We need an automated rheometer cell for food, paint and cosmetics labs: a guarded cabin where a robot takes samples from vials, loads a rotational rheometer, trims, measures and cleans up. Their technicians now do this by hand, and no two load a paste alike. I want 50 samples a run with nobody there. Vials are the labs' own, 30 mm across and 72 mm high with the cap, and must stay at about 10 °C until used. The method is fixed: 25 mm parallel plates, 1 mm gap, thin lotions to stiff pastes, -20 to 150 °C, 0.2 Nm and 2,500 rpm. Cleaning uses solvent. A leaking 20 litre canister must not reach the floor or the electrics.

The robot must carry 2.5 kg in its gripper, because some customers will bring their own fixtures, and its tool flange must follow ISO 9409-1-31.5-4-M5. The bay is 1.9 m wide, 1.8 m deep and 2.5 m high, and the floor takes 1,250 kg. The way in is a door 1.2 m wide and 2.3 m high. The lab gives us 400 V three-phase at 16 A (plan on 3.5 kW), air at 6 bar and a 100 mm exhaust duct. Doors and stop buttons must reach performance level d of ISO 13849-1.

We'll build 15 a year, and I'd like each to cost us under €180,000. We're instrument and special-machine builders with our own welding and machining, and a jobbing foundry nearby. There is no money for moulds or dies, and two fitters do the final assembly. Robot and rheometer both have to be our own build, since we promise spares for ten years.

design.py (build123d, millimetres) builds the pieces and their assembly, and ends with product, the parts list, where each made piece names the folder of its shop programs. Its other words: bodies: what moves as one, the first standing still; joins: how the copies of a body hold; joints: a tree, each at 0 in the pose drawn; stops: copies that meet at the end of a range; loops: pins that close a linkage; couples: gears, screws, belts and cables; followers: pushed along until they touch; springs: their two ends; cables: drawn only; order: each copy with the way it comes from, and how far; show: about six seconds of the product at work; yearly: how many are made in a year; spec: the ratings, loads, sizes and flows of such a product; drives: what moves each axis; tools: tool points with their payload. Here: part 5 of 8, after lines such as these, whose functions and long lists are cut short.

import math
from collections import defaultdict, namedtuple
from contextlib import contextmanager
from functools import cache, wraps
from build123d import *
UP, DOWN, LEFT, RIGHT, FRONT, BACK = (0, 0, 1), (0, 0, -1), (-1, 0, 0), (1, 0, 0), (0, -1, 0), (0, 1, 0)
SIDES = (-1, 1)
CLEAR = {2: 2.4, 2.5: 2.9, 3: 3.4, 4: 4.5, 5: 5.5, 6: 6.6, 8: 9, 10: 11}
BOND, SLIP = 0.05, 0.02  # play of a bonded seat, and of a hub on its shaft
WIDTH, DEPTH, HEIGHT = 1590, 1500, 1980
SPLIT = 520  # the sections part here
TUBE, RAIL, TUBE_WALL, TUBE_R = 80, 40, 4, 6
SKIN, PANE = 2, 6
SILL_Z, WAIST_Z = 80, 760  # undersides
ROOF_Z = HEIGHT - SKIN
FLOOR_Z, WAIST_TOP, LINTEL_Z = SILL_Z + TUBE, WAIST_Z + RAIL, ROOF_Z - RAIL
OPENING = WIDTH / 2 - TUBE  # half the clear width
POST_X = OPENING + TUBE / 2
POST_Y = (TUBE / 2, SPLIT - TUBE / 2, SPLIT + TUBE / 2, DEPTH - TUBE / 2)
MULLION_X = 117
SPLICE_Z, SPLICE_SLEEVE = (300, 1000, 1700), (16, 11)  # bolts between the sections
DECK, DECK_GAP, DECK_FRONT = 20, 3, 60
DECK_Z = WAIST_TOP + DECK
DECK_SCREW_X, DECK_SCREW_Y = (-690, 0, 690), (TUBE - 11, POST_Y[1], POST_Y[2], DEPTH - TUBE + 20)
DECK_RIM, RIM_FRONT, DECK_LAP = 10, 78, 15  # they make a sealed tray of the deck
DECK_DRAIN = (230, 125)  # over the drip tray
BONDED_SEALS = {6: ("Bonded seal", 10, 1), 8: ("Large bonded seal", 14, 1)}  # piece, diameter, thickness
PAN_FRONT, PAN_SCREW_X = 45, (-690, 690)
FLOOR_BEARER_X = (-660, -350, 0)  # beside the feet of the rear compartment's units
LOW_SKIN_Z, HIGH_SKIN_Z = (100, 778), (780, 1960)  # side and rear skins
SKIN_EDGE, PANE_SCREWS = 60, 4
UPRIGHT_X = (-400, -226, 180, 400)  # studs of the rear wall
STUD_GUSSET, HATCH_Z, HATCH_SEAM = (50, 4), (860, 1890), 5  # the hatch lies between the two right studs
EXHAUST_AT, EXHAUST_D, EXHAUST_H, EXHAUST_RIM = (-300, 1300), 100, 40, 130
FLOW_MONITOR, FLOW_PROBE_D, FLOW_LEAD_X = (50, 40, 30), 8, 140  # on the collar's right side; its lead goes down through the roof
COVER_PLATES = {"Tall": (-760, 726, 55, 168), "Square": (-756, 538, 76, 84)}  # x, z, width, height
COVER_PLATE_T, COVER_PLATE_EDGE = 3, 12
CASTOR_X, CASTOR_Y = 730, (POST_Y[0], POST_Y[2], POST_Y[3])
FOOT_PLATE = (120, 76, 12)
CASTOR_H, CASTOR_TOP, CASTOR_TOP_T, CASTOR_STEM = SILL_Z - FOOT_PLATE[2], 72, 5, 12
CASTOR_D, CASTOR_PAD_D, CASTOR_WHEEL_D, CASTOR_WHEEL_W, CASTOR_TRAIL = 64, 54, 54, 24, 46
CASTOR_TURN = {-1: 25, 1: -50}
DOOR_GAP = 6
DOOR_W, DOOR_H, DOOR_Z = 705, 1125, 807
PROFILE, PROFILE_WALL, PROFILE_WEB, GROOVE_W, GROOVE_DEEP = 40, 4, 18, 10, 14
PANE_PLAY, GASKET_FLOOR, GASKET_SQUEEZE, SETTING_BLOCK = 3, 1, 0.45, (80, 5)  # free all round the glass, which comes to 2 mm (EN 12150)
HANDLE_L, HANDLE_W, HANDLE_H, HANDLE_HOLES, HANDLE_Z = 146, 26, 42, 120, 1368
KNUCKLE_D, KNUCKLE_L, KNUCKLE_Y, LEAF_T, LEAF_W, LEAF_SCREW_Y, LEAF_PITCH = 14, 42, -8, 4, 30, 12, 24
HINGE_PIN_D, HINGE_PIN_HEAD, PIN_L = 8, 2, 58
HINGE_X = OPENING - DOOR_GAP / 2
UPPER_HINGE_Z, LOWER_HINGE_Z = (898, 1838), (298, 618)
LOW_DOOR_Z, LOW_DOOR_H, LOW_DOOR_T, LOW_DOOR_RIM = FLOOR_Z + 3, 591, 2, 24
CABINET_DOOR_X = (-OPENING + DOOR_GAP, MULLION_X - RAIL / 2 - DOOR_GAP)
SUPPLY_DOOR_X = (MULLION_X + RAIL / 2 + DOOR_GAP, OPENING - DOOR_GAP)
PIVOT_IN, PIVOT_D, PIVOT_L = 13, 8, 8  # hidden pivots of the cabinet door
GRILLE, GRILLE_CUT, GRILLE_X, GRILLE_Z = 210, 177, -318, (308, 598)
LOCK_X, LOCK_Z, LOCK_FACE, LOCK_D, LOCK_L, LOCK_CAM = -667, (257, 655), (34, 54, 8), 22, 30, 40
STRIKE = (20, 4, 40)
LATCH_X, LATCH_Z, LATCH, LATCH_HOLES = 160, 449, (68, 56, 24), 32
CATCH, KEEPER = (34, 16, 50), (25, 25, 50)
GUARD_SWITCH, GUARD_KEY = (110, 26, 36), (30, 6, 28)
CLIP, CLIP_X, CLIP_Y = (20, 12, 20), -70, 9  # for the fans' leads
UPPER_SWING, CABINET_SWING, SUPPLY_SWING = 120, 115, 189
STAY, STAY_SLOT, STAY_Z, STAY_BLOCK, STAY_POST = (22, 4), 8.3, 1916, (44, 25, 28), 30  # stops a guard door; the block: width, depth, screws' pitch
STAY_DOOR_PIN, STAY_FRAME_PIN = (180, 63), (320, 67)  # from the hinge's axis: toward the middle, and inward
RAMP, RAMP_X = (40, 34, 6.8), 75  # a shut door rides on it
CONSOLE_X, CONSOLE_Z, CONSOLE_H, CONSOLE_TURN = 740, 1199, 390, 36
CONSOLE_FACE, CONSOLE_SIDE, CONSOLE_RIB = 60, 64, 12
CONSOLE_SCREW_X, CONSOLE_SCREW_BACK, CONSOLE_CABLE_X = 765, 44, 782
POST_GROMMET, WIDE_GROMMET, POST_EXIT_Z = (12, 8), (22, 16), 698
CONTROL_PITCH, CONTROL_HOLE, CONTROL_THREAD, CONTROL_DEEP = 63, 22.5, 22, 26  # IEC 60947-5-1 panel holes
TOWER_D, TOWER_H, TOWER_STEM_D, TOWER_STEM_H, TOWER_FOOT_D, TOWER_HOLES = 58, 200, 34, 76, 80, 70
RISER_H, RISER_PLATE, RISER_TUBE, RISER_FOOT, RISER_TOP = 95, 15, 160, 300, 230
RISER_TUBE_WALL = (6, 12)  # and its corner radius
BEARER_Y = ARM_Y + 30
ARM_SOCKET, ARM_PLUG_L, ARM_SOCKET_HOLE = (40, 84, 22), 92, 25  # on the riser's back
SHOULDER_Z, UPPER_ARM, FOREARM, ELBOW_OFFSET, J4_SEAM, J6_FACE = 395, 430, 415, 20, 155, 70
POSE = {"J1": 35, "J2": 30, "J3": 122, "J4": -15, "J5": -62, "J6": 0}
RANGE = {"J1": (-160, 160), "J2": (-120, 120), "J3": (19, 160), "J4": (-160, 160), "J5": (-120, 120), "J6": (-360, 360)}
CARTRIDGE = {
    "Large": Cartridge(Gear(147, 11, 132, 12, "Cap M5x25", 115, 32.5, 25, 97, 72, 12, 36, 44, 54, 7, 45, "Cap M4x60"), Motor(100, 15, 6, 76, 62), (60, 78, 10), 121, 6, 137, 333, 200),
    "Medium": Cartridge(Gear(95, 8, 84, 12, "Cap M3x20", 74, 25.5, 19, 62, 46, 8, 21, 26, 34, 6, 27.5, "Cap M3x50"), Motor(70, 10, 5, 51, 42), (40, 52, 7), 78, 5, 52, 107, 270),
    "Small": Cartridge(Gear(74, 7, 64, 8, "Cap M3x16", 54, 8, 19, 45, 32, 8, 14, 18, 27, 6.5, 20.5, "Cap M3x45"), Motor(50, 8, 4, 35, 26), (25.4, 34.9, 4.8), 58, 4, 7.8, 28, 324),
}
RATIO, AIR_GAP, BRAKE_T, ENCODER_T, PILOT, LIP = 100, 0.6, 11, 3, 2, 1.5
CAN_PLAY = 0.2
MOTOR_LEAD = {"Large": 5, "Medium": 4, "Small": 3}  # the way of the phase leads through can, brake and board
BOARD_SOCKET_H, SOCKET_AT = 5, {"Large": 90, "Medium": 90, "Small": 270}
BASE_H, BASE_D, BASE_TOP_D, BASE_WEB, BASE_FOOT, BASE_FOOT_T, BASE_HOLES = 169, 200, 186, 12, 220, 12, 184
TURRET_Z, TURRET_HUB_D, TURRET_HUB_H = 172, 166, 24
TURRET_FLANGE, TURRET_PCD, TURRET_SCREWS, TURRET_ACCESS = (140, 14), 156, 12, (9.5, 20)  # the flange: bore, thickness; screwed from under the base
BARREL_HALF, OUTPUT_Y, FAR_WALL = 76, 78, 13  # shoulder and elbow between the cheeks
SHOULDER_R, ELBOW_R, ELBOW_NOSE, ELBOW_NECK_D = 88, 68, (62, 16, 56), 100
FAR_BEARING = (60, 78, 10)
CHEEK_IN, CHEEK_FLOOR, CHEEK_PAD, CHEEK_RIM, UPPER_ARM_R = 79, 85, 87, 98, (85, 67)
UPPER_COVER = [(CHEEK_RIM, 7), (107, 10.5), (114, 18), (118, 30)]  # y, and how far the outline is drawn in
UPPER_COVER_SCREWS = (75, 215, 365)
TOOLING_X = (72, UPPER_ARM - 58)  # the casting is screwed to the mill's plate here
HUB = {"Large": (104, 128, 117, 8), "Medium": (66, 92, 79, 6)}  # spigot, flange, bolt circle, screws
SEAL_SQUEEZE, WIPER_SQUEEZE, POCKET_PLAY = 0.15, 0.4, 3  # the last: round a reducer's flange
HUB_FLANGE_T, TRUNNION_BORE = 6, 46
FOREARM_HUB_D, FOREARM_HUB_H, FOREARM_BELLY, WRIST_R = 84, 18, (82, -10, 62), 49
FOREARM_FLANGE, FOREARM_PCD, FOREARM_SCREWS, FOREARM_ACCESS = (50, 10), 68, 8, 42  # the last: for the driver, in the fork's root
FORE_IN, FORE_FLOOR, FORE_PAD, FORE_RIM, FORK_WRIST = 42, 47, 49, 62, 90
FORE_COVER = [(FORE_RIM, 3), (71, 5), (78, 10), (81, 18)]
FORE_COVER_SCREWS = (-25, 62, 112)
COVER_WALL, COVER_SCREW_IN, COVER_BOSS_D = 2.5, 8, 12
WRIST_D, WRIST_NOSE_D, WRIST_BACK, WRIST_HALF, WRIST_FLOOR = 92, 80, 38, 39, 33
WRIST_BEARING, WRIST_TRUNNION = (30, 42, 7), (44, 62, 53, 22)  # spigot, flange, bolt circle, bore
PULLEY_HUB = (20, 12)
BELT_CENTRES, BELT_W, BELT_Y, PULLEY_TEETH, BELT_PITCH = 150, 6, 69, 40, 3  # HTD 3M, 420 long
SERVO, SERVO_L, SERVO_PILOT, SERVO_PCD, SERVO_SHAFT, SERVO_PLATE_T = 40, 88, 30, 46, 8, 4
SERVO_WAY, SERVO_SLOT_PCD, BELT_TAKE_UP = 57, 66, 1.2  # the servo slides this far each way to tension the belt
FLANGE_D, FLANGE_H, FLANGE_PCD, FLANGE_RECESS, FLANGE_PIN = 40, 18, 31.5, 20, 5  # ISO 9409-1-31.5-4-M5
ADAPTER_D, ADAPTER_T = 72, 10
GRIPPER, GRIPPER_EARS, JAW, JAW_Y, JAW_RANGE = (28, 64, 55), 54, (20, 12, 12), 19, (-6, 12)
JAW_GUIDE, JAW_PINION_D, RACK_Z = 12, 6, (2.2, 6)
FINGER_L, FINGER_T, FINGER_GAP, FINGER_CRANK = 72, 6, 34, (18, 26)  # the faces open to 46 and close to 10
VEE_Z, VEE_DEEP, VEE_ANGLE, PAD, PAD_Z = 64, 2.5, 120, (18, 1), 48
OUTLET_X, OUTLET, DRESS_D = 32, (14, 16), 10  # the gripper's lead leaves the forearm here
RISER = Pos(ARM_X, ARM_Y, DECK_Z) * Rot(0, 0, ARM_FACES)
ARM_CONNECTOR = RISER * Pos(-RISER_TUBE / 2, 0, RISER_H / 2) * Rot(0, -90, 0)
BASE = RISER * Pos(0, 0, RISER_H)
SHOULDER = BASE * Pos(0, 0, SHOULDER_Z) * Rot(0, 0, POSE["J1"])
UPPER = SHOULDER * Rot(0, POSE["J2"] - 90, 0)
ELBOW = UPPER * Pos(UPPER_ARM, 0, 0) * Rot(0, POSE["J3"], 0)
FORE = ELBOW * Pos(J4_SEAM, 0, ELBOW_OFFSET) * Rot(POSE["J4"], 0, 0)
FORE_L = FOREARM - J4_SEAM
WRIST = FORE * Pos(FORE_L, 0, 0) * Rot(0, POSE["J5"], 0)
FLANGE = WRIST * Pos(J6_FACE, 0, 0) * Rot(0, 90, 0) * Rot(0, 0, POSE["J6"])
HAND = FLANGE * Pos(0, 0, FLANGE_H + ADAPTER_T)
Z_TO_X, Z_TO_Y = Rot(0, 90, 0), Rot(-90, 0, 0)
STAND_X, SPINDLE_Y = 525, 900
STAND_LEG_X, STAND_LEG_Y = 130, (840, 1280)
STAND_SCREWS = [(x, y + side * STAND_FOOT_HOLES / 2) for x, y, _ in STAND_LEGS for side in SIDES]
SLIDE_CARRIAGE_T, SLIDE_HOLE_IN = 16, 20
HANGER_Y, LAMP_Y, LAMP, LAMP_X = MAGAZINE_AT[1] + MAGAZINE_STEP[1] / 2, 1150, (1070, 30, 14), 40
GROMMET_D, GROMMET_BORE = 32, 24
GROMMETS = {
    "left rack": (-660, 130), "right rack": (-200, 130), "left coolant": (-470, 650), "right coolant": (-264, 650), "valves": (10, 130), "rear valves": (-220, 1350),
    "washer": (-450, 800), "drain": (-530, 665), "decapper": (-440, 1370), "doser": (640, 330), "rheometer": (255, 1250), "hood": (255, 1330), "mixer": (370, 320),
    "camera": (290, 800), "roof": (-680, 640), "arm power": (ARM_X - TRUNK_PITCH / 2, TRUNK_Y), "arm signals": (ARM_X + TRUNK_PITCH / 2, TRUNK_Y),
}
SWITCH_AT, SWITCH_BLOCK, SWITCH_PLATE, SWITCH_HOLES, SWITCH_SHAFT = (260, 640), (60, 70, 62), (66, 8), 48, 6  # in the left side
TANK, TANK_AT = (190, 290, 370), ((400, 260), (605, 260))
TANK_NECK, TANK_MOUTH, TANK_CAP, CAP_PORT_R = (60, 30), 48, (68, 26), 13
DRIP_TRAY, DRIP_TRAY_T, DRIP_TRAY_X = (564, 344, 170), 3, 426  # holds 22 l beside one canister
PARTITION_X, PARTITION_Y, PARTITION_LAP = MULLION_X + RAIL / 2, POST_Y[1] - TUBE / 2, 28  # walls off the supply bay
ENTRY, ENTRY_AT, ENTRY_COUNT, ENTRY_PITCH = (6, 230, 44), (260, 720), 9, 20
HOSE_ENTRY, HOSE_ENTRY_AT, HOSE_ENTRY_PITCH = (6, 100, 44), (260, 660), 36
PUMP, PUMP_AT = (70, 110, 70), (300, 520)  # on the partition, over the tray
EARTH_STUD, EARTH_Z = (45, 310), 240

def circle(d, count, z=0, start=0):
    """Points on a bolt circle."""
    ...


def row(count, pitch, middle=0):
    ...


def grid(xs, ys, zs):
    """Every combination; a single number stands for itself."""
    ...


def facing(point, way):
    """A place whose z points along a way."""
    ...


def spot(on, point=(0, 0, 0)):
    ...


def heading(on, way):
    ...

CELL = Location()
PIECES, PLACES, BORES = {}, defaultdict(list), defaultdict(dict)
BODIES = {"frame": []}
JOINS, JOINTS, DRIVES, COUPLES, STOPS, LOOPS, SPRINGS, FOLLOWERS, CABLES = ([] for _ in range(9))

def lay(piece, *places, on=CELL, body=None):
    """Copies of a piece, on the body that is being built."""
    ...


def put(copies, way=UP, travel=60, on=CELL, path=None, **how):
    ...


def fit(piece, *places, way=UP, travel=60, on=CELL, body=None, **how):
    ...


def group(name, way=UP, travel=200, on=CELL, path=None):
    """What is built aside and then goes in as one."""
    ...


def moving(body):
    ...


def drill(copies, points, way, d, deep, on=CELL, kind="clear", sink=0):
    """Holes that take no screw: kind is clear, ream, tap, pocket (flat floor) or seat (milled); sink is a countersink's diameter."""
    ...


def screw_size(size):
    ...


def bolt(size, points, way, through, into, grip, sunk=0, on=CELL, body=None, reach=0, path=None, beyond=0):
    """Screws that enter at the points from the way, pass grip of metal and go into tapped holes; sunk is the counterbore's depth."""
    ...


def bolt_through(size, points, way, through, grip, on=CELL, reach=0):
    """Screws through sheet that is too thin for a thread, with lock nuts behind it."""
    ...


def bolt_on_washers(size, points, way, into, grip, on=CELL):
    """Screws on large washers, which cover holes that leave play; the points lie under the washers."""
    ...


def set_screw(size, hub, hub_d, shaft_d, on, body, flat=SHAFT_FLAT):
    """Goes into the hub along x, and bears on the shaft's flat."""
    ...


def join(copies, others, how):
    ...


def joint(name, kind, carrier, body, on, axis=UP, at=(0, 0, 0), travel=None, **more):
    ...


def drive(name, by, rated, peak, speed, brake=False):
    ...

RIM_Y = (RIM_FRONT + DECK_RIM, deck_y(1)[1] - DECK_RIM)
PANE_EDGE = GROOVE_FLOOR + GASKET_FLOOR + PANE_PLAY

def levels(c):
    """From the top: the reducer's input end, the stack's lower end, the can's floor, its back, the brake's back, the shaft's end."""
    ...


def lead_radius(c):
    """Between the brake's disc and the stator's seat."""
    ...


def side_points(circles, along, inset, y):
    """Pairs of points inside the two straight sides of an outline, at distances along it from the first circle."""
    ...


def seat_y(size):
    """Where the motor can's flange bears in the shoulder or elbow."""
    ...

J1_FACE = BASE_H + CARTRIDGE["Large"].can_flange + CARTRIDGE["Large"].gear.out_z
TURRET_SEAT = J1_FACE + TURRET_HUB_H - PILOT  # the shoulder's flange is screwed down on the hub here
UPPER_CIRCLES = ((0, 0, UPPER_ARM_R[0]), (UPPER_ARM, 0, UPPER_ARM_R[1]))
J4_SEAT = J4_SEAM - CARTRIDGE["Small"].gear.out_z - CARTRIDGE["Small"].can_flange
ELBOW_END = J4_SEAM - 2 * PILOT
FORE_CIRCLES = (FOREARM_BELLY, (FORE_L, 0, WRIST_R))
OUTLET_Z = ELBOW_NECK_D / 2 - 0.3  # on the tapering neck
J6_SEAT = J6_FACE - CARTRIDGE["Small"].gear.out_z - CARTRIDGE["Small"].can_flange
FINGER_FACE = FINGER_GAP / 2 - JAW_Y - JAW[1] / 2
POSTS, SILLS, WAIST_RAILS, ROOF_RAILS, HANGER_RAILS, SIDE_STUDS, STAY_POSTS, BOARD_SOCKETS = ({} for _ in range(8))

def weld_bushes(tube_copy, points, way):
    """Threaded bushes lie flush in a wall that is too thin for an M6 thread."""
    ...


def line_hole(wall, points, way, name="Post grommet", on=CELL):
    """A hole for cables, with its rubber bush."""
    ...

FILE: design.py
def plate_corners(name, y):
    x, z, wide, high = COVER_PLATES[name]
    return grid(row(2, wide - 2 * COVER_PLATE_EDGE, x), y, row(2, high - 2 * COVER_PLATE_EDGE, z))


def stay_pin(side, pin):
    return side * (HINGE_X - pin[0]), KNUCKLE_Y + pin[1], STAY_Z


PIVOT = (CABINET_DOOR_X[1] - PIVOT_IN, PIVOT_IN)
CABLE_ENTRY = Pos(PARTITION_X + SKIN, *ENTRY_AT) * Rot(0, 0, 90) * Rot(90, 0, 0)
HOSES_ENTRY = Pos(HOSE_ENTRY_AT[0], PARTITION_Y - SKIN, HOSE_ENTRY_AT[1]) * Rot(90, 0, 0)
PUMP_PLACE = Pos(PARTITION_X + SKIN, *PUMP_AT) * Rot(0, 0, 90) * Rot(90, 0, 0)
TANK_NECKS = [(x, y - TANK[1] / 4, FLOOR_Z + SKIN + DRIP_TRAY_T + TANK[2] + TANK_NECK[1]) for x, y in TANK_AT]


def build_section(section):
    """One welded box of the frame (TIG); the front one is section 0."""
    rows, length = (2 * section, 2 * section + 1), ("Short", "Long")[section]
    middle = (POST_Y[rows[0]] + POST_Y[rows[1]]) / 2
    levels = (SILL_Z + TUBE / 2, WAIST_Z + RAIL / 2, LINTEL_Z + RAIL / 2)
    sides, crossing = {}, []
    for side in SIDES:
        out = (side, 0, 0)
        for k in rows:
            name = {0: "Left post" if side < 0 else "Right post", 3: "Rear post"}.get(k, "Middle post")
            POSTS[side, k] = lay(name, Pos(side * POST_X, POST_Y[k], SILL_Z) * Rot(0, 0, 180 if side < 0 < k else 0))
        put(POSTS[side, rows[0]], out, 100)
        sides[side] = lay(f"{length} side sill", (side * POST_X, middle, levels[0])) + lay(f"{length} side rail", *grid(side * POST_X, middle, levels[1:]))
        put(sides[side], out, 100)
        put(POSTS[side, rows[1]], out, 100)
        join(sides[side], POSTS[side, rows[0]] + POSTS[side, rows[1]], "weld")
        if side < 0:
            for k in rows:
                SILLS[k] = lay("Sill" if k else "Front sill", (0, POST_Y[k], levels[0]))
                WAIST_RAILS[k] = lay("Waist rail" if k else "Front waist rail", (0, POST_Y[k], levels[1]))
                ROOF_RAILS[k] = lay("Roof rail", (0, POST_Y[k], levels[2]))
                crossing.append((k, put(SILLS[k] + WAIST_RAILS[k] + ROOF_RAILS[k], RIGHT)))
    for side in SIDES:
        post, y = POSTS[side, 1 + section], POST_Y[1 + section]
        drill(post, grid(side * POST_X, y - TUBE / 2, SPLICE_Z), FRONT, SPLICE_SLEEVE[0], TUBE)
        join(fit("Splice sleeve", *(facing(p, BACK) for p in grid(side * POST_X, y, SPLICE_Z)), way=(BACK, FRONT)[section], travel=TUBE + 20), post, "weld")
    for k, rails in crossing:
        join(rails, POSTS[-1, k] + POSTS[1, k], "weld")
    HANGER_RAILS[section] = fit("Hanger rail", (0, (HANGER_Y, LAMP_Y)[section], levels[2]))
    join(HANGER_RAILS[section], [sides[side][2] for side in SIDES], "weld")
    if section == 0:
        join(fit("Mullion", (MULLION_X, POST_Y[0], FLOOR_Z), way=FRONT, travel=100), SILLS[0] + WAIST_RAILS[0], "weld")
        join(fit("Lock strike", *grid(-OPENING, LOCK_L - STRIKE[1], LOCK_Z), way=RIGHT), POSTS[-1, 0], "weld")
        weld_bushes(POSTS[-1, 0], [p for name in COVER_PLATES for p in plate_corners(name, 0)], FRONT)
        weld_bushes(SILLS[0], [(*PIVOT, FLOOR_Z)], UP)
        weld_bushes(WAIST_RAILS[0], [(*PIVOT, WAIST_Z)], DOWN)
        weld_bushes(["Mullion-1"], [(MULLION_X, TUBE, EARTH_Z)], BACK)
        for side in SIDES:
            STAY_POSTS[side] = fit("Stay post", stay_pin(side, STAY_FRAME_PIN), way=DOWN)
            join(STAY_POSTS[side], ROOF_RAILS[0], "weld")
    else:
        join(fit("Riser bearer", (0, BEARER_Y, levels[1])), [sides[side][1] for side in SIDES], "weld")
        studs = fit("Rear stud", *grid(UPRIGHT_X, DEPTH - RAIL / 2, WAIST_TOP), way=BACK)
        join(studs, WAIST_RAILS[3] + ROOF_RAILS[3], "weld")
        for side, x, upright in zip(SIDES, UPRIGHT_X, studs):
            gusset = fit("Stud gusset", Pos(x + side * RAIL / 2, DEPTH - RAIL / 2, LINTEL_Z) * Rot(0, 0, 90 - 90 * side), way=FRONT)
            join(gusset, [upright] + ROOF_RAILS[3], "weld")
            SIDE_STUDS[side] = fit("Side stud", Pos(side * (WIDTH - RAIL) / 2, middle, WAIST_TOP) * Rot(0, 0, 90 - 90 * side), way=(side, 0, 0))
            join(SIDE_STUDS[side], sides[side][1:], "weld")
        join(fit("Floor bearer", *grid(FLOOR_BEARER_X, middle, FLOOR_Z - RAIL / 2)), SILLS[2] + SILLS[3], "weld")
        for x in row(2, 2 * STAND_LEG_X, STAND_X):
            bearer = fit("Stand bearer", (x, middle, levels[0]), travel=100)
            join(bearer, SILLS[2] + SILLS[3], "weld")
            weld_bushes(bearer, [(*point, FLOOR_Z) for point in STAND_SCREWS if point[0] == x], UP)
    for k in rows:
        weld_bushes(WAIST_RAILS[k], grid(DECK_SCREW_X, DECK_SCREW_Y[k], WAIST_TOP), UP)
    feet = [(side, k) for side in SIDES for k in rows if POST_Y[k] in CASTOR_Y]
    plates = fit("Foot plate", *[(side * CASTOR_X, POST_Y[k], CASTOR_H) for side, k in feet], way=DOWN)
    for plate, (side, k) in zip(plates, feet):
        join([plate], POSTS[side, k] + SILLS[k], "weld")
    for plate, (side, k) in zip(plates, feet):
        at = Pos(side * CASTOR_X, POST_Y[k], 0) * Rot(0, 0, CASTOR_TURN[side])
        drill([plate], [(0, 0, CASTOR_H)], DOWN, CASTOR_STEM, FOOT_PLATE[2], at, "tap")
        wheel = lay("Castor wheel", (CASTOR_TRAIL, 0, CASTOR_WHEEL_D / 2 + 1), on=at)
        put(lay("Castor body", at) + lay("Castor pad", at) + wheel, DOWN)


def build_frame():
    build_section(1)
    with group("front section", FRONT):
        build_section(0)
    bolt("Cap M10x180", grid(row(2, 2 * POST_X), SPLIT - TUBE, SPLICE_Z), FRONT, [], [], 2 * TUBE)
    fit("Splice nut", *(facing(p, BACK) for p in grid(row(2, 2 * POST_X), SPLIT + TUBE, SPLICE_Z)), way=BACK, travel=25)
    for section, name in enumerate(("Front pan", "Rear pan")):
        ys = ((TUBE - 20, POST_Y[1]), POST_Y[2:])[section]
        bolt("Button M4x10", grid(PAN_SCREW_X, ys, FLOOR_Z + SKIN), UP, fit(name, (0, 0, FLOOR_Z), travel=30), SILLS[2 * section] + SILLS[2 * section + 1], SKIN)


def build_decks():
    """Laps, seam and rims are bonded with sealant, so that the deck is one tray; it drains into the supply bay's drip tray."""
    decks, tilt = [], {"at": [-OPENING - DECK_LAP, 0, DECK_Z], "axis": list(FRONT), "angle": 22}  # tilted, their laps pass between the posts
    for section, name in ((1, "Rear deck"), (0, "Front deck")):
        deck = fit(name, (0, 0, WAIST_TOP), path=[(0, 0, 30), (2 * DECK_LAP, 0, 0), (0, -DEPTH - TUBE, 0)], turn=tilt)
        bolt("Sunk M6x30", grid(DECK_SCREW_X, DECK_SCREW_Y[2 * section:2 * section + 2], DECK_Z), UP, deck, [], DECK)
        join(fit("End rim", (0, RIM_Y[section] + SIDES[section] * DECK_RIM / 2, DECK_Z)), deck, "glue")
        decks = deck + decks
    join(fit("Side rim", *grid(row(2, 2 * (OPENING - DECK_GAP) - DECK_RIM), 0, DECK_Z)), decks, "glue")
    join(decks[:1], decks[1:], "glue")
    drill(decks[:1], [(*DECK_DRAIN, WAIST_TOP)], DOWN, 12, DECK, kind="tap")
    fit("Drain fitting", facing((*DECK_DRAIN, WAIST_TOP), DOWN), way=DOWN, travel=2 * RAIL)
    for x, y in GROMMETS.values():
        deck = ["Front deck-1" if y < SPLIT else "Rear deck-1"]
        drill(deck, [(x, y, DECK_Z)], UP, GROMMET_D, DECK)
        join(fit("Deck grommet", (x, y, DECK_Z)), deck, "press")


def screw_heights(ends, count):
    return row(count, (ends[1] - ends[0] - 2 * SKIN_EDGE) / (count - 1), sum(ends) / 2)


def build_main_switch(skin):
    """The block lies behind the skin, the handle outside it."""
    at = Pos(-WIDTH / 2 - SKIN, *SWITCH_AT) * Rot(0, 0, -90) * Rot(90, 0, 0)
    drill(skin, [(0, 0, 0)], UP, 2 * SWITCH_SHAFT, SKIN, at)
    switch = fit("Main switch", (0, 0, -SKIN), way=DOWN, on=at)
    handle = put(lay("Switch plate", at) + lay("Switch knob", at, body="main switch"), on=at)
    bolt("Button M4x12", grid(row(2, SWITCH_HOLES), row(2, SWITCH_HOLES), SWITCH_PLATE[1]), UP, handle[:1] + skin, switch, SWITCH_PLATE[1] + SKIN, 4, on=at, reach=20)
    joint("main switch", "hinge", "frame", "main switch", at, travel=(0, 90), holds_by=handle)
    bolt_through("Button M4x10", [(-WIDTH / 2 - SKIN, SWITCH_AT[0], EARTH_Z)], LEFT, skin, SKIN)  # earth stud, on bare metal


def build_skins():
    for side in SIDES:
        for section, length in enumerate(("Short", "Long")):
            ys, posts = POST_Y[2 * section:2 * section + 2], POSTS[side, 2 * section] + POSTS[side, 2 * section + 1]
            at = Pos(side * WIDTH / 2, sum(ys) / 2, 0) * Rot(0, 0, 180 if side < 0 else 0)
            out = (side, 0, 0)
            if side < 0 and section == 0:
                with group("switch wall", out, 100):
                    skin = fit("Switch side skin", at, way=out)
                    build_main_switch(skin)
            else:
                skin = fit(f"{length} side skin", at, way=out)
            bolt("Button M4x10", grid(side * (WIDTH / 2 + SKIN), ys, screw_heights(LOW_SKIN_Z, 2)), out, skin, posts, SKIN)
            pane = fit(f"{length} side pane", at, way=out)
            columns = [(ys, posts)] + [(sum(ys) / 2, SIDE_STUDS[side])] * section
            for y, into in columns:
                spots = grid(side * (WIDTH / 2 + PANE), y, screw_heights(HIGH_SKIN_Z, PANE_SCREWS))
                drill(pane, spots, out, CLEAR[5], PANE)  # room to grow with heat
                bolt_on_washers("Button M4x12", spots, out, into, PANE)
    zs = row(4, (HIGH_SKIN_Z[1] - LOW_SKIN_Z[0] - 2 * SKIN_EDGE - RAIL) / 3, (LOW_SKIN_Z[0] + HIGH_SKIN_Z[1]) / 2)
    with group("rear wall", BACK):
        skin = fit("Rear skin", (0, DEPTH, 0), way=BACK)
        build_rear_fittings(skin)
    bolt("Button M4x10", grid(row(2, 2 * POST_X), DEPTH + SKIN, zs), BACK, skin, POSTS[-1, 3] + POSTS[1, 3], SKIN)
    bolt("Button M4x10", grid(UPRIGHT_X[:2], DEPTH + SKIN, screw_heights(HATCH_Z, 3)), BACK, skin, ["Rear stud-1", "Rear stud-2"], SKIN)
    bolt("Button M4x10", grid(UPRIGHT_X[2:], DEPTH + 2 * SKIN, screw_heights(HATCH_Z, 3)), BACK, fit("Rear hatch", (0, DEPTH + SKIN, 0), way=BACK) + skin, [], 2 * SKIN)
    for section, name in enumerate(("Front roof", "Rear roof")):
        with group(name.lower()):
            roof = fit(name, (0, 0, ROOF_Z))
            if section:
                at = Pos(*EXHAUST_AT, HEIGHT)
                bolt_through("Button M4x10", circle((EXHAUST_RIM + EXHAUST_D) / 2, 3, SKIN, 60), UP, fit("Exhaust collar", at) + roof, 2 * SKIN, at)
                line_hole(roof, [(FLOW_LEAD_X, 0, 0)], UP, on=at)
            else:
                at = Pos(-POST_X, POST_Y[0], HEIGHT)
                line_hole(roof, [(0, 0, 0)], UP, on=at)
                tower = put(lay("Tower stem", at) + lay("Tower lamp", at))
                bolt_through("Button M4x12", circle(TOWER_HOLES, 4, 4, 45), UP, tower[:1] + roof, 4 + SKIN, at, reach=300)
        bolt("Button M4x10", grid(DECK_SCREW_X, POST_Y[2 * section:2 * section + 2], HEIGHT), UP, roof, ROOF_RAILS[2 * section] + ROOF_RAILS[2 * section + 1], SKIN)
    for name, (x, z, _, _) in COVER_PLATES.items():
        bolt("Button M6x12", plate_corners(name, -COVER_PLATE_T), FRONT, fit(f"{name} cover plate", (x, 0, z), way=FRONT), [], COVER_PLATE_T)


def build_console(side):
    """The left console is the right one turned over."""
    hand = Pos(0, 0, CONSOLE_Z) * Rot(0, 180 if side < 0 else 0, 0)
    at = hand * Pos(CONSOLE_X, 0, 0) * Rot(0, 0, CONSOLE_TURN) * Pos(0, -CONSOLE_SIDE, 0)
    levels = row(3, (CONSOLE_H - CONSOLE_RIB) / 2)
    line_hole(POSTS[side, 0], grid(CONSOLE_CABLE_X, 0, row(2, CONTROL_PITCH)), FRONT, on=hand)
    line_hole(POSTS[side, 0], [(side * POST_X, TUBE, POST_EXIT_Z)], BACK, "Wide grommet")
    ribs = fit("Console rib", *grid(0, 0, levels), way=FRONT, on=at)
    bolt("Cap M5x14", grid(CONSOLE_SCREW_X, TUBE, levels), BACK, POSTS[side, 0], ribs, TUBE, sunk=TUBE - TUBE_WALL, on=hand)
    shell = lay("Console shell", at)
    spots = grid(CONSOLE_FACE / 2, 0, [side * z for z in row(6, -CONTROL_PITCH)])
    drill(shell, spots, FRONT, CONTROL_HOLE, SKIN, at)
    with group(f"{'left' if side < 0 else 'right'} console", FRONT, 80, at):
        put(shell)
        for k, point in enumerate(spots):
            name = "Stop button" if k == 0 else "Key switch" if k == 5 and side < 0 else "Push button"
            fit(name, facing(point, FRONT), way=FRONT, on=at)
        fit("Panel nut", *(facing((x, SKIN, z), BACK) for x, _, z in spots), way=BACK, on=at)
        if side < 0:
            join(fit("Legend plate", *[(x, y, z + side * 26) for x, y, z in spots[1:3] + spots[3:]], way=FRONT, on=at), shell, "glue")
    bolt("Button M4x10", grid(0, CONSOLE_SCREW_BACK, levels), LEFT, shell, ribs, SKIN, on=at)
    bolt("Button M4x10", grid((11, CONSOLE_FACE - 11), 0, levels), FRONT, shell, ribs, SKIN, on=at)

def hang(side, heights, into, t, lower):
    """Knuckles on the post (lower) or on the door."""
    toward = side if lower else -side
    for z in heights:
        z += -KNUCKLE_L / 2 if lower else KNUCKLE_L / 2
        at = Pos(side * HINGE_X, KNUCKLE_Y, z) * Rot(0, 180 if toward < 0 else 0, 0)
        knuckle = fit("Hinge knuckle", at, way=(-toward, 0, 0), travel=20)
        drill(knuckle, [(0, 0, KNUCKLE_L / 2)], UP, HINGE_PIN_D, KNUCKLE_L, at, "ream")
        spots = grid(DOOR_GAP / 2 - LEAF_T, LEAF_SCREW_Y - KNUCKLE_Y, row(2, LEAF_PITCH))
        if t < LEAF_T:
            bolt_through("Sunk M4x12", spots, LEFT, knuckle + into, LEAF_T + t, at, reach=20)
        else:
            bolt("Sunk M4x12", spots, LEFT, knuckle, into, LEAF_T, on=at, reach=20)


def pin_door(name, side, heights, swing, **how):
    pins = fit("Hinge pin", *grid(side * HINGE_X, KNUCKLE_Y, [z + KNUCKLE_L for z in heights]), travel=2 * KNUCKLE_L, body=name)
    for pin, knuckle in zip(pins, [copy for copy in BODIES[name] if copy.startswith("Hinge knuckle")]):
        join([pin], [knuckle], "press")
    joint(name, "hinge", "frame", name, CELL, (0, 0, side), (side * HINGE_X, KNUCKLE_Y, heights[0]), (0, swing), holds_by="hand", **how)  # shut, a magnet holds it


def door_member(name, at, way, travel=60):
    """A stile or a rail, with its gasket."""
    with group(f"{name.lower()} {len(PLACES[name]) + 1}", way, travel):
        member = fit(name, at)
        seal = fit("Rail gasket" if name == "Door rail" else "Stile gasket", way=RIGHT, travel=30, on=at)
    join(seal, member, "glue")
    return member, seal


def build_stay(side, door, stay_block):
    """It swings on the door's pin, and its slot runs on the frame's."""
    name, (near, far) = f"{door} stay", (Vector(stay_pin(side, pin)) for pin in (STAY_DOOR_PIN, STAY_FRAME_PIN))
    along, washer, way_in = (far - near).normalized(), LOW_DOOR_Z - FLOOR_Z, [(0, 0, -RAIL), (0, TUBE - PROFILE + 5, 0), (side * DOOR_W, 0, 0)]
    stay = fit("Door stay", Location(Plane(near - Vector(0, 0, PIVOT_L - washer), along, UP)), path=way_in, body=name)
    for point, into, body in ((near, stay_block, door), (far, STAY_POSTS[side], "frame")):
        head = point - Vector(0, 0, PIVOT_L)
        drill(into, [point], DOWN, 6, 11, kind="tap")
        fit("Pivot washer", Pos(head), path=way_in, body=body)
        pivot = fit("Door pivot", facing(head, DOWN), path=way_in, body=body)
        join(pivot, into, "glue")  # thread lock
    joint(name, "hinge", door, name, CELL, UP, tuple(near))
    LOOPS.append({"between": [name, "frame"], "type": "slot", "at": spot(CELL, tuple(far)), "axis": list(UP), "along": heading(CELL, tuple(along))})
    STOPS.append({"joint": door, "at": UPPER_SWING, "between": stay + pivot})


def build_guard_door(side):
    name = f"{'left' if side < 0 else 'right'} guard door"
    outer, inward = side * (OPENING - DOOR_GAP), (-side, 0, 0)
    inner, middle = outer - side * DOOR_W, outer - side * DOOR_W / 2
    bolt("Sunk M4x12", [(side * RAMP_X, 2 * RAMP[1] / 3, WAIST_TOP + RAMP[2])], UP, fit("Door ramp", (side * RAMP_X, 0, WAIST_TOP)), WAIST_RAILS[0], RAMP[2])
    hang(side, UPPER_HINGE_Z, POSTS[side, 0], TUBE_WALL, True)
    with group(name, path=[(-side * 4.5, 0, 0), (0, -200, 0)]), moving(name):
        stile = lambda x, groove: Pos(x + groove * PROFILE / 2, PROFILE / 2, DOOR_Z + DOOR_H / 2) * Rot(0, 0, 0 if groove > 0 else 180)
        hinge_stile, _ = door_member("Hinge stile", stile(outer, -side), UP)
        zs = (DOOR_Z + PROFILE / 2, DOOR_Z + DOOR_H - PROFILE / 2)
        (low_rail, bed), (top_rail, _) = (door_member("Door rail", Pos(middle, PROFILE / 2, z) * Rot(0, turn, 0), inward) for z, turn in zip(zs, (-90, 90)))
        bolt("Sunk M6x60", grid(outer, PROFILE / 2, zs), (side, 0, 0), hinge_stile, low_rail + top_rail, PROFILE)
        blocks = fit("Setting block", *grid(row(2, DOOR_W / 2, middle), PROFILE / 2, DOOR_Z + PANE_EDGE - PANE_PLAY), travel=30)
        pane = fit("Door pane", (middle, PROFILE / 2, DOOR_Z), way=inward, travel=DOOR_W)
        meeting_stile, _ = door_member("Meeting stile", stile(inner, side), inward)
        bolt("Sunk M6x60", grid(inner, PROFILE / 2, zs), inward, meeting_stile, low_rail + top_rail, PROFILE)
        join(blocks, bed + pane, "glue")  # with silicone
        x = stay_pin(side, STAY_DOOR_PIN)[0]
        stay_block = fit("Stay block", (x, PROFILE, STAY_Z), way=BACK)
        bolt("Cap M5x40", grid(row(2, STAY_BLOCK[2], x), PROFILE + STAY_BLOCK[1], (STAY_Z + DOOR_Z + DOOR_H) / 2), BACK, stay_block, top_rail, STAY_BLOCK[1])
        join(fit("Door header", (middle, (PROFILE - PANE) / 2, DOOR_Z + DOOR_H - PROFILE), way=FRONT), pane, "glue")
        x = inner + side * PROFILE / 2
        bolt("Cap M6x50", grid(x, PROFILE, row(2, HANDLE_HOLES, HANDLE_Z)), BACK, meeting_stile, fit("Door handle", (x, 0, HANDLE_Z), way=FRONT), PROFILE)
        key_z = DOOR_Z + DOOR_H - GUARD_KEY[2] / 2 - 1
        bolt("Sunk M4x12", grid(row(2, GUARD_KEY[0] - 14, x), PROFILE + GUARD_KEY[1], key_z), BACK, fit("Guard key", (x, PROFILE, key_z), way=BACK), meeting_stile, GUARD_KEY[1])
        hang(side, UPPER_HINGE_Z, hinge_stile, PROFILE_WALL, False)
    pin_door(name, side, UPPER_HINGE_Z, UPPER_SWING)
    build_stay(side, name, stay_block)


def build_doors():
    switch = fit("Guard switch", (0, PROFILE + GUARD_KEY[1], LINTEL_Z), way=DOWN)
    bolt("Cap M4x50", grid(row(2, GUARD_SWITCH[0] - 24), PROFILE + GUARD_KEY[1] + GUARD_SWITCH[1] / 2, LINTEL_Z - GUARD_SWITCH[2]), DOWN, switch, ROOF_RAILS[0], GUARD_SWITCH[2])
    for side in SIDES:
        build_guard_door(side)
    middle_z = LOW_DOOR_Z + LOW_DOOR_H / 2
    catch = fit("Door catch", (MULLION_X + RAIL / 2, LOW_DOOR_T + KEEPER[1], LATCH_Z), way=RIGHT)
    bolt("Cap M4x50", grid(MULLION_X + RAIL / 2 + CATCH[0], LOW_DOOR_T + KEEPER[1] + CATCH[1] / 2, row(2, CATCH[2] - 16, LATCH_Z)), RIGHT, catch, ["Mullion-1"], CATCH[0])
    hang(1, LOWER_HINGE_Z, POSTS[1, 0], TUBE_WALL, True)
    with group("supply door", path=[(-4.5, 0, 0), (0, -200, 0)]), moving("supply door"):
        door = fit("Supply door", (sum(SUPPLY_DOOR_X) / 2, 0, middle_z))
        latch, keeper = fit("Door latch", (LATCH_X, 0, LATCH_Z), way=FRONT), fit("Door keeper", (LATCH_X, LOW_DOOR_T, LATCH_Z), way=BACK)
        bolt("Button M4x12", grid(LATCH_X, -8, row(2, LATCH_HOLES, LATCH_Z)), FRONT, latch + door, keeper, 8 + LOW_DOOR_T, 4)
        hang(1, LOWER_HINGE_Z, door, LOW_DOOR_T, False)
    pin_door("supply door", 1, LOWER_HINGE_Z, SUPPLY_SWING, lifts_off=True)

    fit("Pivot washer", (*PIVOT, FLOOR_Z))
    with group("cabinet door", FRONT, 60), moving("cabinet door"):
        door = fit("Cabinet door", (sum(CABINET_DOOR_X) / 2, 0, middle_z), way=FRONT)
        bolt_through("Button M4x10", [(CABINET_DOOR_X[1], PIVOT_IN, EARTH_Z)], RIGHT, door, LOW_DOOR_T)  # earth stud, on bare metal
        join(fit("Cable clip", *grid(CLIP_X, LOW_DOOR_T, GRILLE_Z), way=BACK), door, "glue")
    for z, way in ((FLOOR_Z, 1), (WAIST_Z, -1)):
        fit("Door pivot", facing((*PIVOT, z + way * PIVOT_L), (0, 0, way)), path=[(0, 0, 25 * way), (0, 100, 0)])
        drill(door, [(*PIVOT, z + way * PIVOT_L)], (0, 0, way), PIVOT_D + 0.3, PIVOT_L)
    join(fit("Filter fan", *grid(GRILLE_X, 0, GRILLE_Z), way=FRONT, body="cabinet door"), door, "snap")
    drill(door, grid(LOCK_X, 0, LOCK_Z), FRONT, LOCK_D + 0.5, LOW_DOOR_T)
    locks = ("lower lock", "upper lock")
    for name, z in zip(locks, LOCK_Z):
        housing, insert = lay("Lock housing", (LOCK_X, 0, z), body="cabinet door"), lay("Lock insert", (LOCK_X, 0, z), body=name)
        put(housing + insert, FRONT)
        fit("Panel nut", facing((LOCK_X, LOW_DOOR_T, z), BACK), way=BACK, travel=100, body="cabinet door")
        bolt("Button M6x12", [(LOCK_X, LOCK_L + 3.2, z)], BACK, fit("Lock cam", (LOCK_X, LOCK_L, z), way=BACK, body=name), insert, 3, body=name, reach=50)
        joint(name, "hinge", "cabinet door", name, CELL, FRONT, (LOCK_X, 0, z), (0, 90), holds_by=housing + insert)
    joint("cabinet door", "hinge", "frame", "cabinet door", CELL, UP, (*PIVOT, middle_z), (0, CABINET_SWING), holds_by="hand", after={name: 90 for name in locks})


def bearing(size, at, outer_body, inner_body, way, travel=30):
    outer, inner = lay(f"{size} bearing outer ring", at, body=outer_body), lay(f"{size} bearing inner ring", at, body=inner_body)
    put(outer + inner, way, travel, at)
    return outer, inner


def reducer(name, size, at, carrier, link, axis=UP):
    """The three parts of a strain wave unit; its input turns RATIO times against the joint."""
    spinning = f"{name} rotor"
    parts = [lay(f"{size} reducer {part}", at, body=body) for part, body in (("housing", carrier), ("output", link), ("input", spinning))]
    joint(name, "hinge", carrier, link, at, axis, (0, 0, CARTRIDGE[size].gear.out_z), [end - POSE[name] for end in RANGE[name]])
    joint(spinning, "hinge", carrier, spinning, at, axis)
    COUPLES.append({"follows": spinning, "drive": name, "ratio": -RATIO, "between": parts[2] + parts[1], "unit": True})
    return parts


def build_cartridge(name, size, output_face, carrier, link, housing):
    """Reducer, motor, brake and encoder are built up on the bench, slid into the housing and screwed down."""
    c, spinning = CARTRIDGE[size], f"{name} rotor"
    g, z, at = c.gear, levels(c), output_face * Pos(0, 0, -c.gear.out_z)
    with group(f"{name} cartridge", UP, 2 * (g.out_z - z.end), at), moving(carrier):
        case, output, quill = reducer(name, size, at, carrier, link)
        put(case + output + quill, UP, on=at)
        shaft = fit(f"{size} rotor shaft", way=DOWN, on=at, body=spinning)
        magnets = fit(f"{size} rotor", (0, 0, z.stack), way=DOWN, on=at, body=spinning)
        with group(f"{name} motor can", DOWN, 20 - z.end, at):
            can = fit(f"{size} motor can", on=at)
            outer, inner = bearing(size, at * Pos(0, 0, z.back + LIP), carrier, spinning, UP, 20 - z.back)
            windings = fit(f"{size} stator", (0, 0, z.stack), travel=20 - z.floor, on=at)
        brake, disc = lay(f"{size} brake magnet", (0, 0, z.back), on=at), lay(f"{size} brake disc", (0, 0, z.back), on=at, body=spinning)
        put(brake + disc, DOWN, 30, at)
        board, poles = lay(f"{size} encoder board", (0, 0, z.brake), on=at), lay(f"{size} encoder ring", (0, 0, z.brake), on=at, body=spinning)
        put(board + poles, DOWN, 30, at)
        bolt("Cap M3x20", circle((c.bearing[1] + c.can_d) / 2 - 1.5, 3, z.brake - ENCODER_T, 60), DOWN, board + brake, can, BRAKE_T + ENCODER_T, on=at)
        bolt(g.in_screw, circle(g.in_pcd, 3, z.end), DOWN, shaft, quill, z.input - z.end, on=at, body=spinning)
    lead = at * Rot(0, 0, SOCKET_AT[size]) * Pos(lead_radius(c), 0, 0)
    drill(can + brake + board, [(0, 0, z.brake - ENCODER_T)], DOWN, MOTOR_LEAD[size], z.floor - z.brake + ENCODER_T, lead)
    cable(MOTOR_LEAD[size] - 1, LEAD, *on(carrier, lead, (0, 0, z.stack - c.motor.winding), (0, 0, z.brake - ENCODER_T)))  # sleeved, and potted in its hole
    BOARD_SOCKETS[name] = lead * Pos(0, 0, z.brake - ENCODER_T - BOARD_SOCKET_H) * Rot(180, 0, 0)
    join(magnets + disc + poles + inner, shaft, "glue")  # retaining compound, as at all thin-section bearings
    join(windings + outer, can, "glue")
    drill(housing, [(0, 0, -c.can_flange)], UP, c.can_d + CAN_PLAY, 14, at, "seat")
    bolt(g.screw, circle(g.pcd, g.count, g.flange, 180 / g.count), UP, case + can, housing, g.flange + c.can_flange, on=at, body=carrier, reach=30)
    drive(name, windings + magnets, c.rated, c.peak, c.speed, brake=True)
    return output


def build_cheek_joint(size, at, output):
    """The hub on the driven side of a fork and the trunnion on the far side; z of at is the joint's axis."""
    gear, (spigot, flange, pcd, count), arm = CARTRIDGE[size].gear, HUB[size], ["Upper arm-1"]
    top = CHEEK_PAD + HUB_FLANGE_T
    disc = fit("Shoulder hub" if size == "Large" else "Elbow hub", (0, 0, OUTPUT_Y), travel=160, on=at)
    screw, sunk = ("Cap M5x14", 8.5) if size == "Large" else ("Cap M4x16", 4.5)
    bolt(screw, circle(gear.out_pcd, gear.out_count, top), UP, disc, output, top - OUTPUT_Y, sunk, at, reach=20)
    bolt("Cap M5x14", circle(pcd, count, top, 180 / count), UP, disc, arm, HUB_FLANGE_T, on=at, reach=20)
    far = at * Rot(180, 0, 0)
    stub = fit("Trunnion", (0, 0, CHEEK_PAD), on=far)
    bolt("Cap M5x14", circle(HUB["Medium"][2], 4, top, 45), UP, stub, arm, HUB_FLANGE_T, on=far, reach=20)
    for side, (spigot, flange, _, _) in ((at, HUB[size]), (far, HUB["Medium"])):
        drill(arm, [(0, 0, CHEEK_RIM)], UP, flange + 3, CHEEK_RIM - CHEEK_PAD, side, "seat")
        drill(arm, [(0, 0, CHEEK_PAD)], UP, spigot, CHEEK_PAD - CHEEK_IN + 1, side, "seat")
    return stub


def far_bearing(at, housing, carrier, link):
    far = at * Rot(180, 0, 0)
    drill(housing, [(0, 0, BARREL_HALF)], UP, FAR_BEARING[1] + BOND, FAR_BEARING[2], far, "seat")
    drill(housing, [(0, 0, BARREL_HALF)], UP, FAR_BEARING[1] - 6, FAR_WALL + 1, far, "seat")
    outer, inner = bearing("Large", far * Pos(0, 0, BARREL_HALF - FAR_BEARING[2]), carrier, link, UP)
    join(outer, housing, "glue")
    return inner


def seal_barrel(name, at, housing, body):
    """On the reducer's side; the far side is closed by its sealed bearing."""
    join(fit(name, (0, 0, BARREL_HALF), travel=160, on=at, body=body), housing, "press")


def close_covers(name, link, at, circles, rows, screws):
    """The same cover fits both sides, turned over about the line through its two centres."""
    (x1, z1, _), (x2, z2, _) = circles
    over = Pos(x1, 0, z1) * Rot(0, -2 * math.degrees(math.atan2(z2 - z1, x2 - x1)), 0) * Rot(180, 0, 0) * Pos(-x1, 0, -z1)
    rim, top = rows[0][0], rows[-1][0]
    for side in (at, at * over):
        bolt("Cap M4x12", side_points(circles, screws, rows[0][1] + COVER_SCREW_IN, top), BACK, fit(name, way=BACK, travel=160, on=side), link, top - rim, top - rim - 5, side)


def build_arm():
    large, medium, small = (CARTRIDGE[size] for size in ("Large", "Medium", "Small"))
    with group("riser"):
        foot, stem, top = fit("Riser foot", on=RISER), fit("Riser tube", (0, 0, RISER_PLATE), on=RISER), fit("Riser top", (0, 0, RISER_H - RISER_PLATE), on=RISER)
        join(stem, foot + top, "weld")
    bolt("Cap M10x30", grid(row(2, RISER_FOOT - 36), row(2, RISER_FOOT - 36), RISER_PLATE), UP, foot, ["Rear deck-1"], RISER_PLATE, on=RISER)
    drill(stem, [(0, 0, 0)], UP, ARM_SOCKET_HOLE, RISER_TUBE_WALL[0], ARM_CONNECTOR)
    socket, (high, wide, deep) = fit("Arm socket", on=ARM_CONNECTOR), ARM_SOCKET
    bolt("Cap M4x20", grid(row(2, high - 12), row(2, wide - 12), deep), UP, socket, stem, deep, deep - 12.5, ARM_CONNECTOR)
    plug = fit("Arm plug", (0, 0, deep), on=ARM_CONNECTOR)
    bolt("Cap M4x20", grid(0, row(2, wide - 14), deep + ARM_PLUG_L), UP, plug, socket, ARM_PLUG_L, ARM_PLUG_L - 12, ARM_CONNECTOR)
    with group("arm base"):  # built up on the bench, since the turret's screws go in from below
        base, j1 = fit("Arm base", on=BASE), BASE * Pos(0, 0, J1_FACE)
        join(fit("Turret seal", (0, 0, BASE_H), on=BASE), base, "glue")
        output = build_cartridge("J1", "Large", j1, "frame", "shoulder", base)
        with moving("shoulder"):
            disc, face = fit("Turret hub", j1), TURRET_HUB_H - PILOT
            bolt("Cap M5x20", circle(large.gear.out_pcd, large.gear.out_count, face), UP, disc, output, face, 10, j1)
            join(fit("Large guard tube", travel=170, on=j1), disc, "glue")
            shoulder, turret = fit("Shoulder", on=SHOULDER), SHOULDER * Pos(0, 0, -SHOULDER_Z)
            drill(shoulder, [(0, 0, TURRET_Z)], DOWN, TURRET_HUB_D, TURRET_SEAT - TURRET_Z, turret, "seat")
            drill(base, circle(TURRET_PCD, TURRET_SCREWS, BASE_H, 15), UP, *TURRET_ACCESS, turret, "pocket")
            bolt("Cap M5x40", circle(TURRET_PCD, TURRET_SCREWS, J1_FACE - PILOT, 15), DOWN, disc, shoulder, TURRET_HUB_H, on=turret, reach=J1_FACE)
    bolt("Cap M10x30", grid(row(2, BASE_HOLES), row(2, BASE_HOLES), BASE_FOOT_T), UP, base, top, BASE_FOOT_T, 2, BASE, reach=BASE_H)

    j2, j3 = SHOULDER * Z_TO_Y, ELBOW * Z_TO_Y
    drill(shoulder, [(0, 0, BARREL_HALF)], UP, large.gear.od + POCKET_PLAY, BARREL_HALF - seat_y("Large"), j2, "seat")
    output = build_cartridge("J2", "Large", j2 * Pos(0, 0, OUTPUT_Y), "shoulder", "upper arm", shoulder)
    inner = far_bearing(j2, shoulder, "shoulder", "upper arm")
    seal_barrel("Shoulder seal", j2, shoulder, "shoulder")
    with moving("upper arm"):
        arm = fit("Upper arm", way=RIGHT, travel=200, on=UPPER)
        drill(arm, grid(TOOLING_X, CHEEK_FLOOR, 0), BACK, CLEAR[6], 2 * CHEEK_FLOOR, UPPER)
        stub = build_cheek_joint("Large", UPPER * Z_TO_Y, output)
        join(inner, stub, "glue")

    with group("elbow", RIGHT, 200, UPPER), moving("elbow"):
        elbow = fit("Elbow", on=ELBOW)
        drill(elbow, [(0, 0, BARREL_HALF)], UP, medium.gear.od + POCKET_PLAY, BARREL_HALF - seat_y("Medium"), j3, "seat")
        drill(elbow, [(ELBOW_END, 0, ELBOW_OFFSET)], RIGHT, FOREARM_HUB_D + 2, ELBOW_END - J4_SEAT, ELBOW, "seat")
        output = build_cartridge("J3", "Medium", j3 * Pos(0, 0, OUTPUT_Y), "elbow", "upper arm", elbow)
        inner = far_bearing(j3, elbow, "elbow", "upper arm")
        seal_barrel("Elbow seal", j3, elbow, "elbow")
    next(j for j in JOINTS if j["name"] == "J3").update(on="upper arm", moves="elbow")  # here the reducer's housing is the part that moves
    with moving("upper arm"):
        stub = build_cheek_joint("Medium", UPPER * Pos(UPPER_ARM, 0, 0) * Z_TO_Y, output)
        join(inner, stub, "glue")
        close_covers("Upper arm cover", arm, UPPER, UPPER_CIRCLES, UPPER_COVER, UPPER_COVER_SCREWS)

    j4 = ELBOW * Pos(J4_SEAM, 0, ELBOW_OFFSET) * Z_TO_X
    output = build_cartridge("J4", "Small", j4, "elbow", "forearm", elbow)
    join(fit("Forearm seal", (0, 0, ELBOW_END - J4_SEAM), on=j4, body="elbow"), elbow, "glue")
    with moving("forearm"):
        face = FOREARM_HUB_H - PILOT
        with group("forearm", RIGHT, 120, FORE):  # its hub is screwed against its flange on the bench
            disc = fit("Forearm hub", on=j4)
            join(fit("Small guard tube", travel=120, on=j4), disc, "glue")
            fore = fit("Forearm", way=RIGHT, on=FORE)
            drill(fore, [(-PILOT, 0, 0)], LEFT, FOREARM_HUB_D, FOREARM_HUB_H, FORE, "seat")
            bolt("Cap M4x16", circle(FOREARM_PCD, FOREARM_SCREWS, -PILOT, 22.5), DOWN, disc, fore, FOREARM_HUB_H, 11, FORE * Z_TO_X)
        bolt("Cap M3x12", circle(small.gear.out_pcd, small.gear.out_count, face, 22.5), UP, disc, output, face, 10, j4, reach=FORE_L + 2 * WRIST_R)
        join(fit("Forearm plug", (FORE_L - FORK_WRIST, 0, 0), way=RIGHT, on=FORE), fore, "press")
        drill(fore, [(OUTLET_X, 0, ELBOW_NECK_D / 2)], UP, 8, (ELBOW_NECK_D - FOREARM_HUB_D) / 2 + 3, FORE, "tap")
        fit("Forearm outlet", (OUTLET_X, 0, OUTLET_Z), travel=20, on=FORE)
        build_wrist(fore)
        close_covers("Forearm cover", fore, FORE, FORE_CIRCLES, FORE_COVER, FORE_COVER_SCREWS)


def build_wrist(fore):
    c = CARTRIDGE["Small"]
    gear, side = c.gear, FORE * Pos(FORE_L, 0, 0) * Z_TO_Y
    far, turned_side = side * Rot(180, 0, 0), WRIST * Z_TO_Y
    wrist = fit("Wrist", way=RIGHT, travel=120, on=WRIST, body="wrist")
    j5 = side * Pos(0, 0, FORE_PAD + gear.flange) * Rot(180, 0, 0)
    case, output, quill = reducer("J5", "Small", j5, "forearm", "wrist", DOWN)
    put(case + output + quill, UP, 60, side)
    for at, d in ((side, gear.body + 0.1), (side * Pos(-BELT_CENTRES, 0, 0), SERVO_WAY), (far, WRIST_TRUNNION[0])):
        drill(fore, [(0, 0, FORE_RIM)], UP, (WRIST_TRUNNION[1] if at is far else gear.od) + 3, FORE_RIM - FORE_PAD, at, "seat")
        drill(fore, [(0, 0, FORE_PAD)], UP, d, FORE_PAD - FORE_IN + 1, at, "seat")
    bolt("Cap M3x16", circle(gear.pcd, gear.count, 0, 22.5), DOWN, case, fore, gear.flange, on=j5, reach=20)
    output_y = FORE_PAD + gear.flange - gear.out_z
    drill(wrist, [(0, 0, WRIST_HALF)], UP, gear.out_d + 0.04, WRIST_HALF - output_y, turned_side, "seat")
    drill(wrist, [(0, 0, -WRIST_HALF)], DOWN, WRIST_BEARING[1] + BOND, WRIST_BEARING[2], turned_side, "seat")
    drill(wrist, [(0, 0, -WRIST_HALF)], DOWN, WRIST_BEARING[1] - 3, WRIST_HALF + WRIST_FLOOR, turned_side, "seat")
    bolt("Cap M3x12", circle(gear.out_pcd, gear.out_count, gear.out_z + output_y - WRIST_FLOOR, 22.5), UP, wrist, output, output_y - WRIST_FLOOR, on=j5, body="wrist", reach=110)
    outer, inner = bearing("Wrist", far * Pos(0, 0, WRIST_HALF - WRIST_BEARING[2]), "wrist", "forearm", UP, 50)
    stub = fit("Wrist trunnion", (0, 0, FORE_PAD), on=far)
    join(outer, wrist, "glue")
    join(inner, stub, "glue")
    bolt("Cap M4x12", circle(WRIST_TRUNNION[2], 4, FORE_PAD + 4, 45), UP, stub, fore, 4, on=far, reach=20)

    at = side * Pos(-BELT_CENTRES, 0, FORE_PAD)
    with group("wrist servo", UP, SERVO_L + 40, at):
        servo, shaft = lay("Wrist servo", at), lay("Wrist servo shaft", at, body="J5 motor")
        put(servo + shaft, UP, on=at)
        plate = fit("Servo plate", on=at)
        bolt("Cap M4x12", circle(SERVO_PCD, 2, SERVO_PLATE_T, 45), UP, plate, servo, SERVO_PLATE_T, on=at)
        driver = fit("Servo pulley", (0, 0, BELT_Y - FORE_PAD), on=at, body="J5 motor")
        set_screw("Set M4x6", driver, PULLEY_HUB[0], SERVO_SHAFT, at * Pos(0, 0, BELT_Y - FORE_PAD - PULLEY_HUB[1] + 3.5), "J5 motor")
    bolt("Cap M3x12", circle(SERVO_SLOT_PCD, 4, SERVO_PLATE_T, 45), UP, [], fore, SERVO_PLATE_T, on=at, reach=20)
    driven = fit("Wrist pulley", (0, 0, BELT_Y), on=side, body="J5 rotor")
    web = BELT_Y + BELT_W / 2 + 1.5 - FORE_PAD - gear.flange
    bolt("Cap M3x8", circle(gear.in_pcd, 3, -web), DOWN, driven, quill, web + levels(c).input, on=j5, body="J5 rotor")
    belt = fit("Wrist belt", (-BELT_CENTRES / 2, 0, BELT_Y), on=side, in_place="wound")  # endless: it goes on with the wrist pulley while the servo is slid in
    joint("J5 motor", "hinge", "forearm", "J5 motor", at)
    COUPLES.append({"follows": "J5 motor", "drive": "J5 rotor", "between": driver + driven, "belt": belt[0]})
    drive("J5", servo + shaft, c.rated, c.peak, c.speed, brake=True)

    j6 = WRIST * Pos(J6_FACE, 0, 0) * Z_TO_X
    output = build_cartridge("J6", "Small", j6, "wrist", "hand", wrist)
    cap = fit("Wrist cap", (0, 0, J6_SEAT - J6_FACE), on=j6, body="wrist")
    for angle in row(3, 120):
        set_screw("Set M3x3", cap, WRIST_NOSE_D, gear.od, j6 * Pos(0, 0, gear.flange / 2 - gear.out_z) * Rot(0, 0, angle), "wrist", flat=0)
    with moving("hand"):
        build_hand(output)


def build_hand(output):
    gear = CARTRIDGE["Small"].gear
    flange = fit("Tool flange", on=FLANGE)
    bolt("Cap M3x12", circle(gear.out_pcd, 4, FLANGE_H, 22.5), UP, flange, output, FLANGE_H, FLANGE_H - 6, FLANGE)
    pin = fit("Flange pin", (FLANGE_PCD / 2, 0, FLANGE_H - 6), on=FLANGE)
    join(pin, flange, "press")
    adapter = fit("Gripper adapter", (0, 0, FLANGE_H), on=FLANGE)
    drill(flange, [(FLANGE_PCD / 2, 0, FLANGE_H)], UP, FLANGE_PIN, 8, FLANGE, "ream")
    drill(adapter, [(FLANGE_PCD / 2, 0, 0)], UP, FLANGE_PIN + 0.1, ADAPTER_T, HAND)
    bolt("Cap M5x14", circle(FLANGE_PCD, 4, 0, 45), UP, adapter, flange, ADAPTER_T, 5.5, HAND)
    case, jaws = lay("Gripper case", HAND), {}
    for side, name in zip(SIDES, ("second jaw", "jaw")):
        at = HAND * Rot(0, 0, 90 - 90 * side) * Pos(0, JAW_Y, GRIPPER[2])
        jaws[name] = (at, lay("Gripper jaw", at, body=name))
        joint(name, "slide", "hand", name, at, FRONT, travel=JAW_RANGE)
    pinion = lay("Gripper pinion", (0, 0, GRIPPER[2]), on=HAND, body="gripper pinion")
    joint("gripper pinion", "hinge", "hand", "gripper pinion", HAND, at=(0, 0, GRIPPER[2] - RACK_Z[1]))
    put(case + pinion + jaws["jaw"][1] + jaws["second jaw"][1], UP, on=HAND)
    bolt("Cap M4x12", grid(row(2, GRIPPER_EARS), 0, 6), UP, case, adapter, 6, on=HAND)
    for name, (at, jaw) in jaws.items():
        with group(f"finger of the {name}", BACK, 60, at), moving(name):
            finger = fit("Gripper finger", (0, JAW[1] / 2, 1), way=BACK, on=at)
            join(fit("Finger pad", (0, JAW[1] / 2 + FINGER_FACE, 1 + PAD_Z), way=FRONT, travel=10, on=at), finger, "glue")
        bolt("Cap M3x12", grid(row(2, 10), JAW[1] / 2 + FINGER_T, JAW[2] / 2 + 0.5), BACK, finger, jaw, FINGER_T, on=at, body=name)
    turn = math.degrees(2 / JAW_PINION_D)  # degrees a millimetre
    COUPLES.append({"follows": "gripper pinion", "drive": "jaw", "ratio": -turn, "between": pinion + jaws["jaw"][1], "unit": True})
    COUPLES.append({"follows": "second jaw", "drive": "gripper pinion", "ratio": -1 / turn, "between": jaws["second jaw"][1] + pinion, "unit": True})
    drive("jaw", case + pinion, 100, 140, 40, brake=True)


def from_below(size, points, into, on=CELL, through=(), extra=0):
    """Screws on bonded seals, up through the deck and through what lies on it."""
    deck = ["Front deck-1" if spot(on, points[0])[1] < SPLIT else "Rear deck-1"]
    seal, _, t = BONDED_SEALS[screw_size(size)[1]]
    heads = [(x, y, z - DECK - t) for x, y, z in points]
    fit(seal, *heads, way=DOWN, travel=2 * RAIL, on=on)
    return bolt(size, heads, DOWN, deck + list(through), into, t + DECK + extra, on=on, reach=RAIL + 10)


def slide(name, piece_name, s, at, carriage_z, support, thickness, screw, travel, force, speed, sunk=0):
    """A bought slide on its support, and the joint that its carriage makes."""
    body, carriage = lay(piece_name, at), lay(f"{piece_name} carriage", (0, 0, carriage_z), on=at, body=name)
    put(body + carriage, FRONT, on=at)
    bolt(screw, grid(0, thickness, (SLIDE_HOLE_IN, min(s.length, 300) - SLIDE_HOLE_IN)), BACK, support, body, thickness, sunk, at)
    joint(name, "slide", "frame", name, at, UP, (0, -s.deep, carriage_z), travel)
    drive(name, body + carriage, force, 1.5 * force if s.motor else force, speed, brake=bool(s.motor))
    return carriage
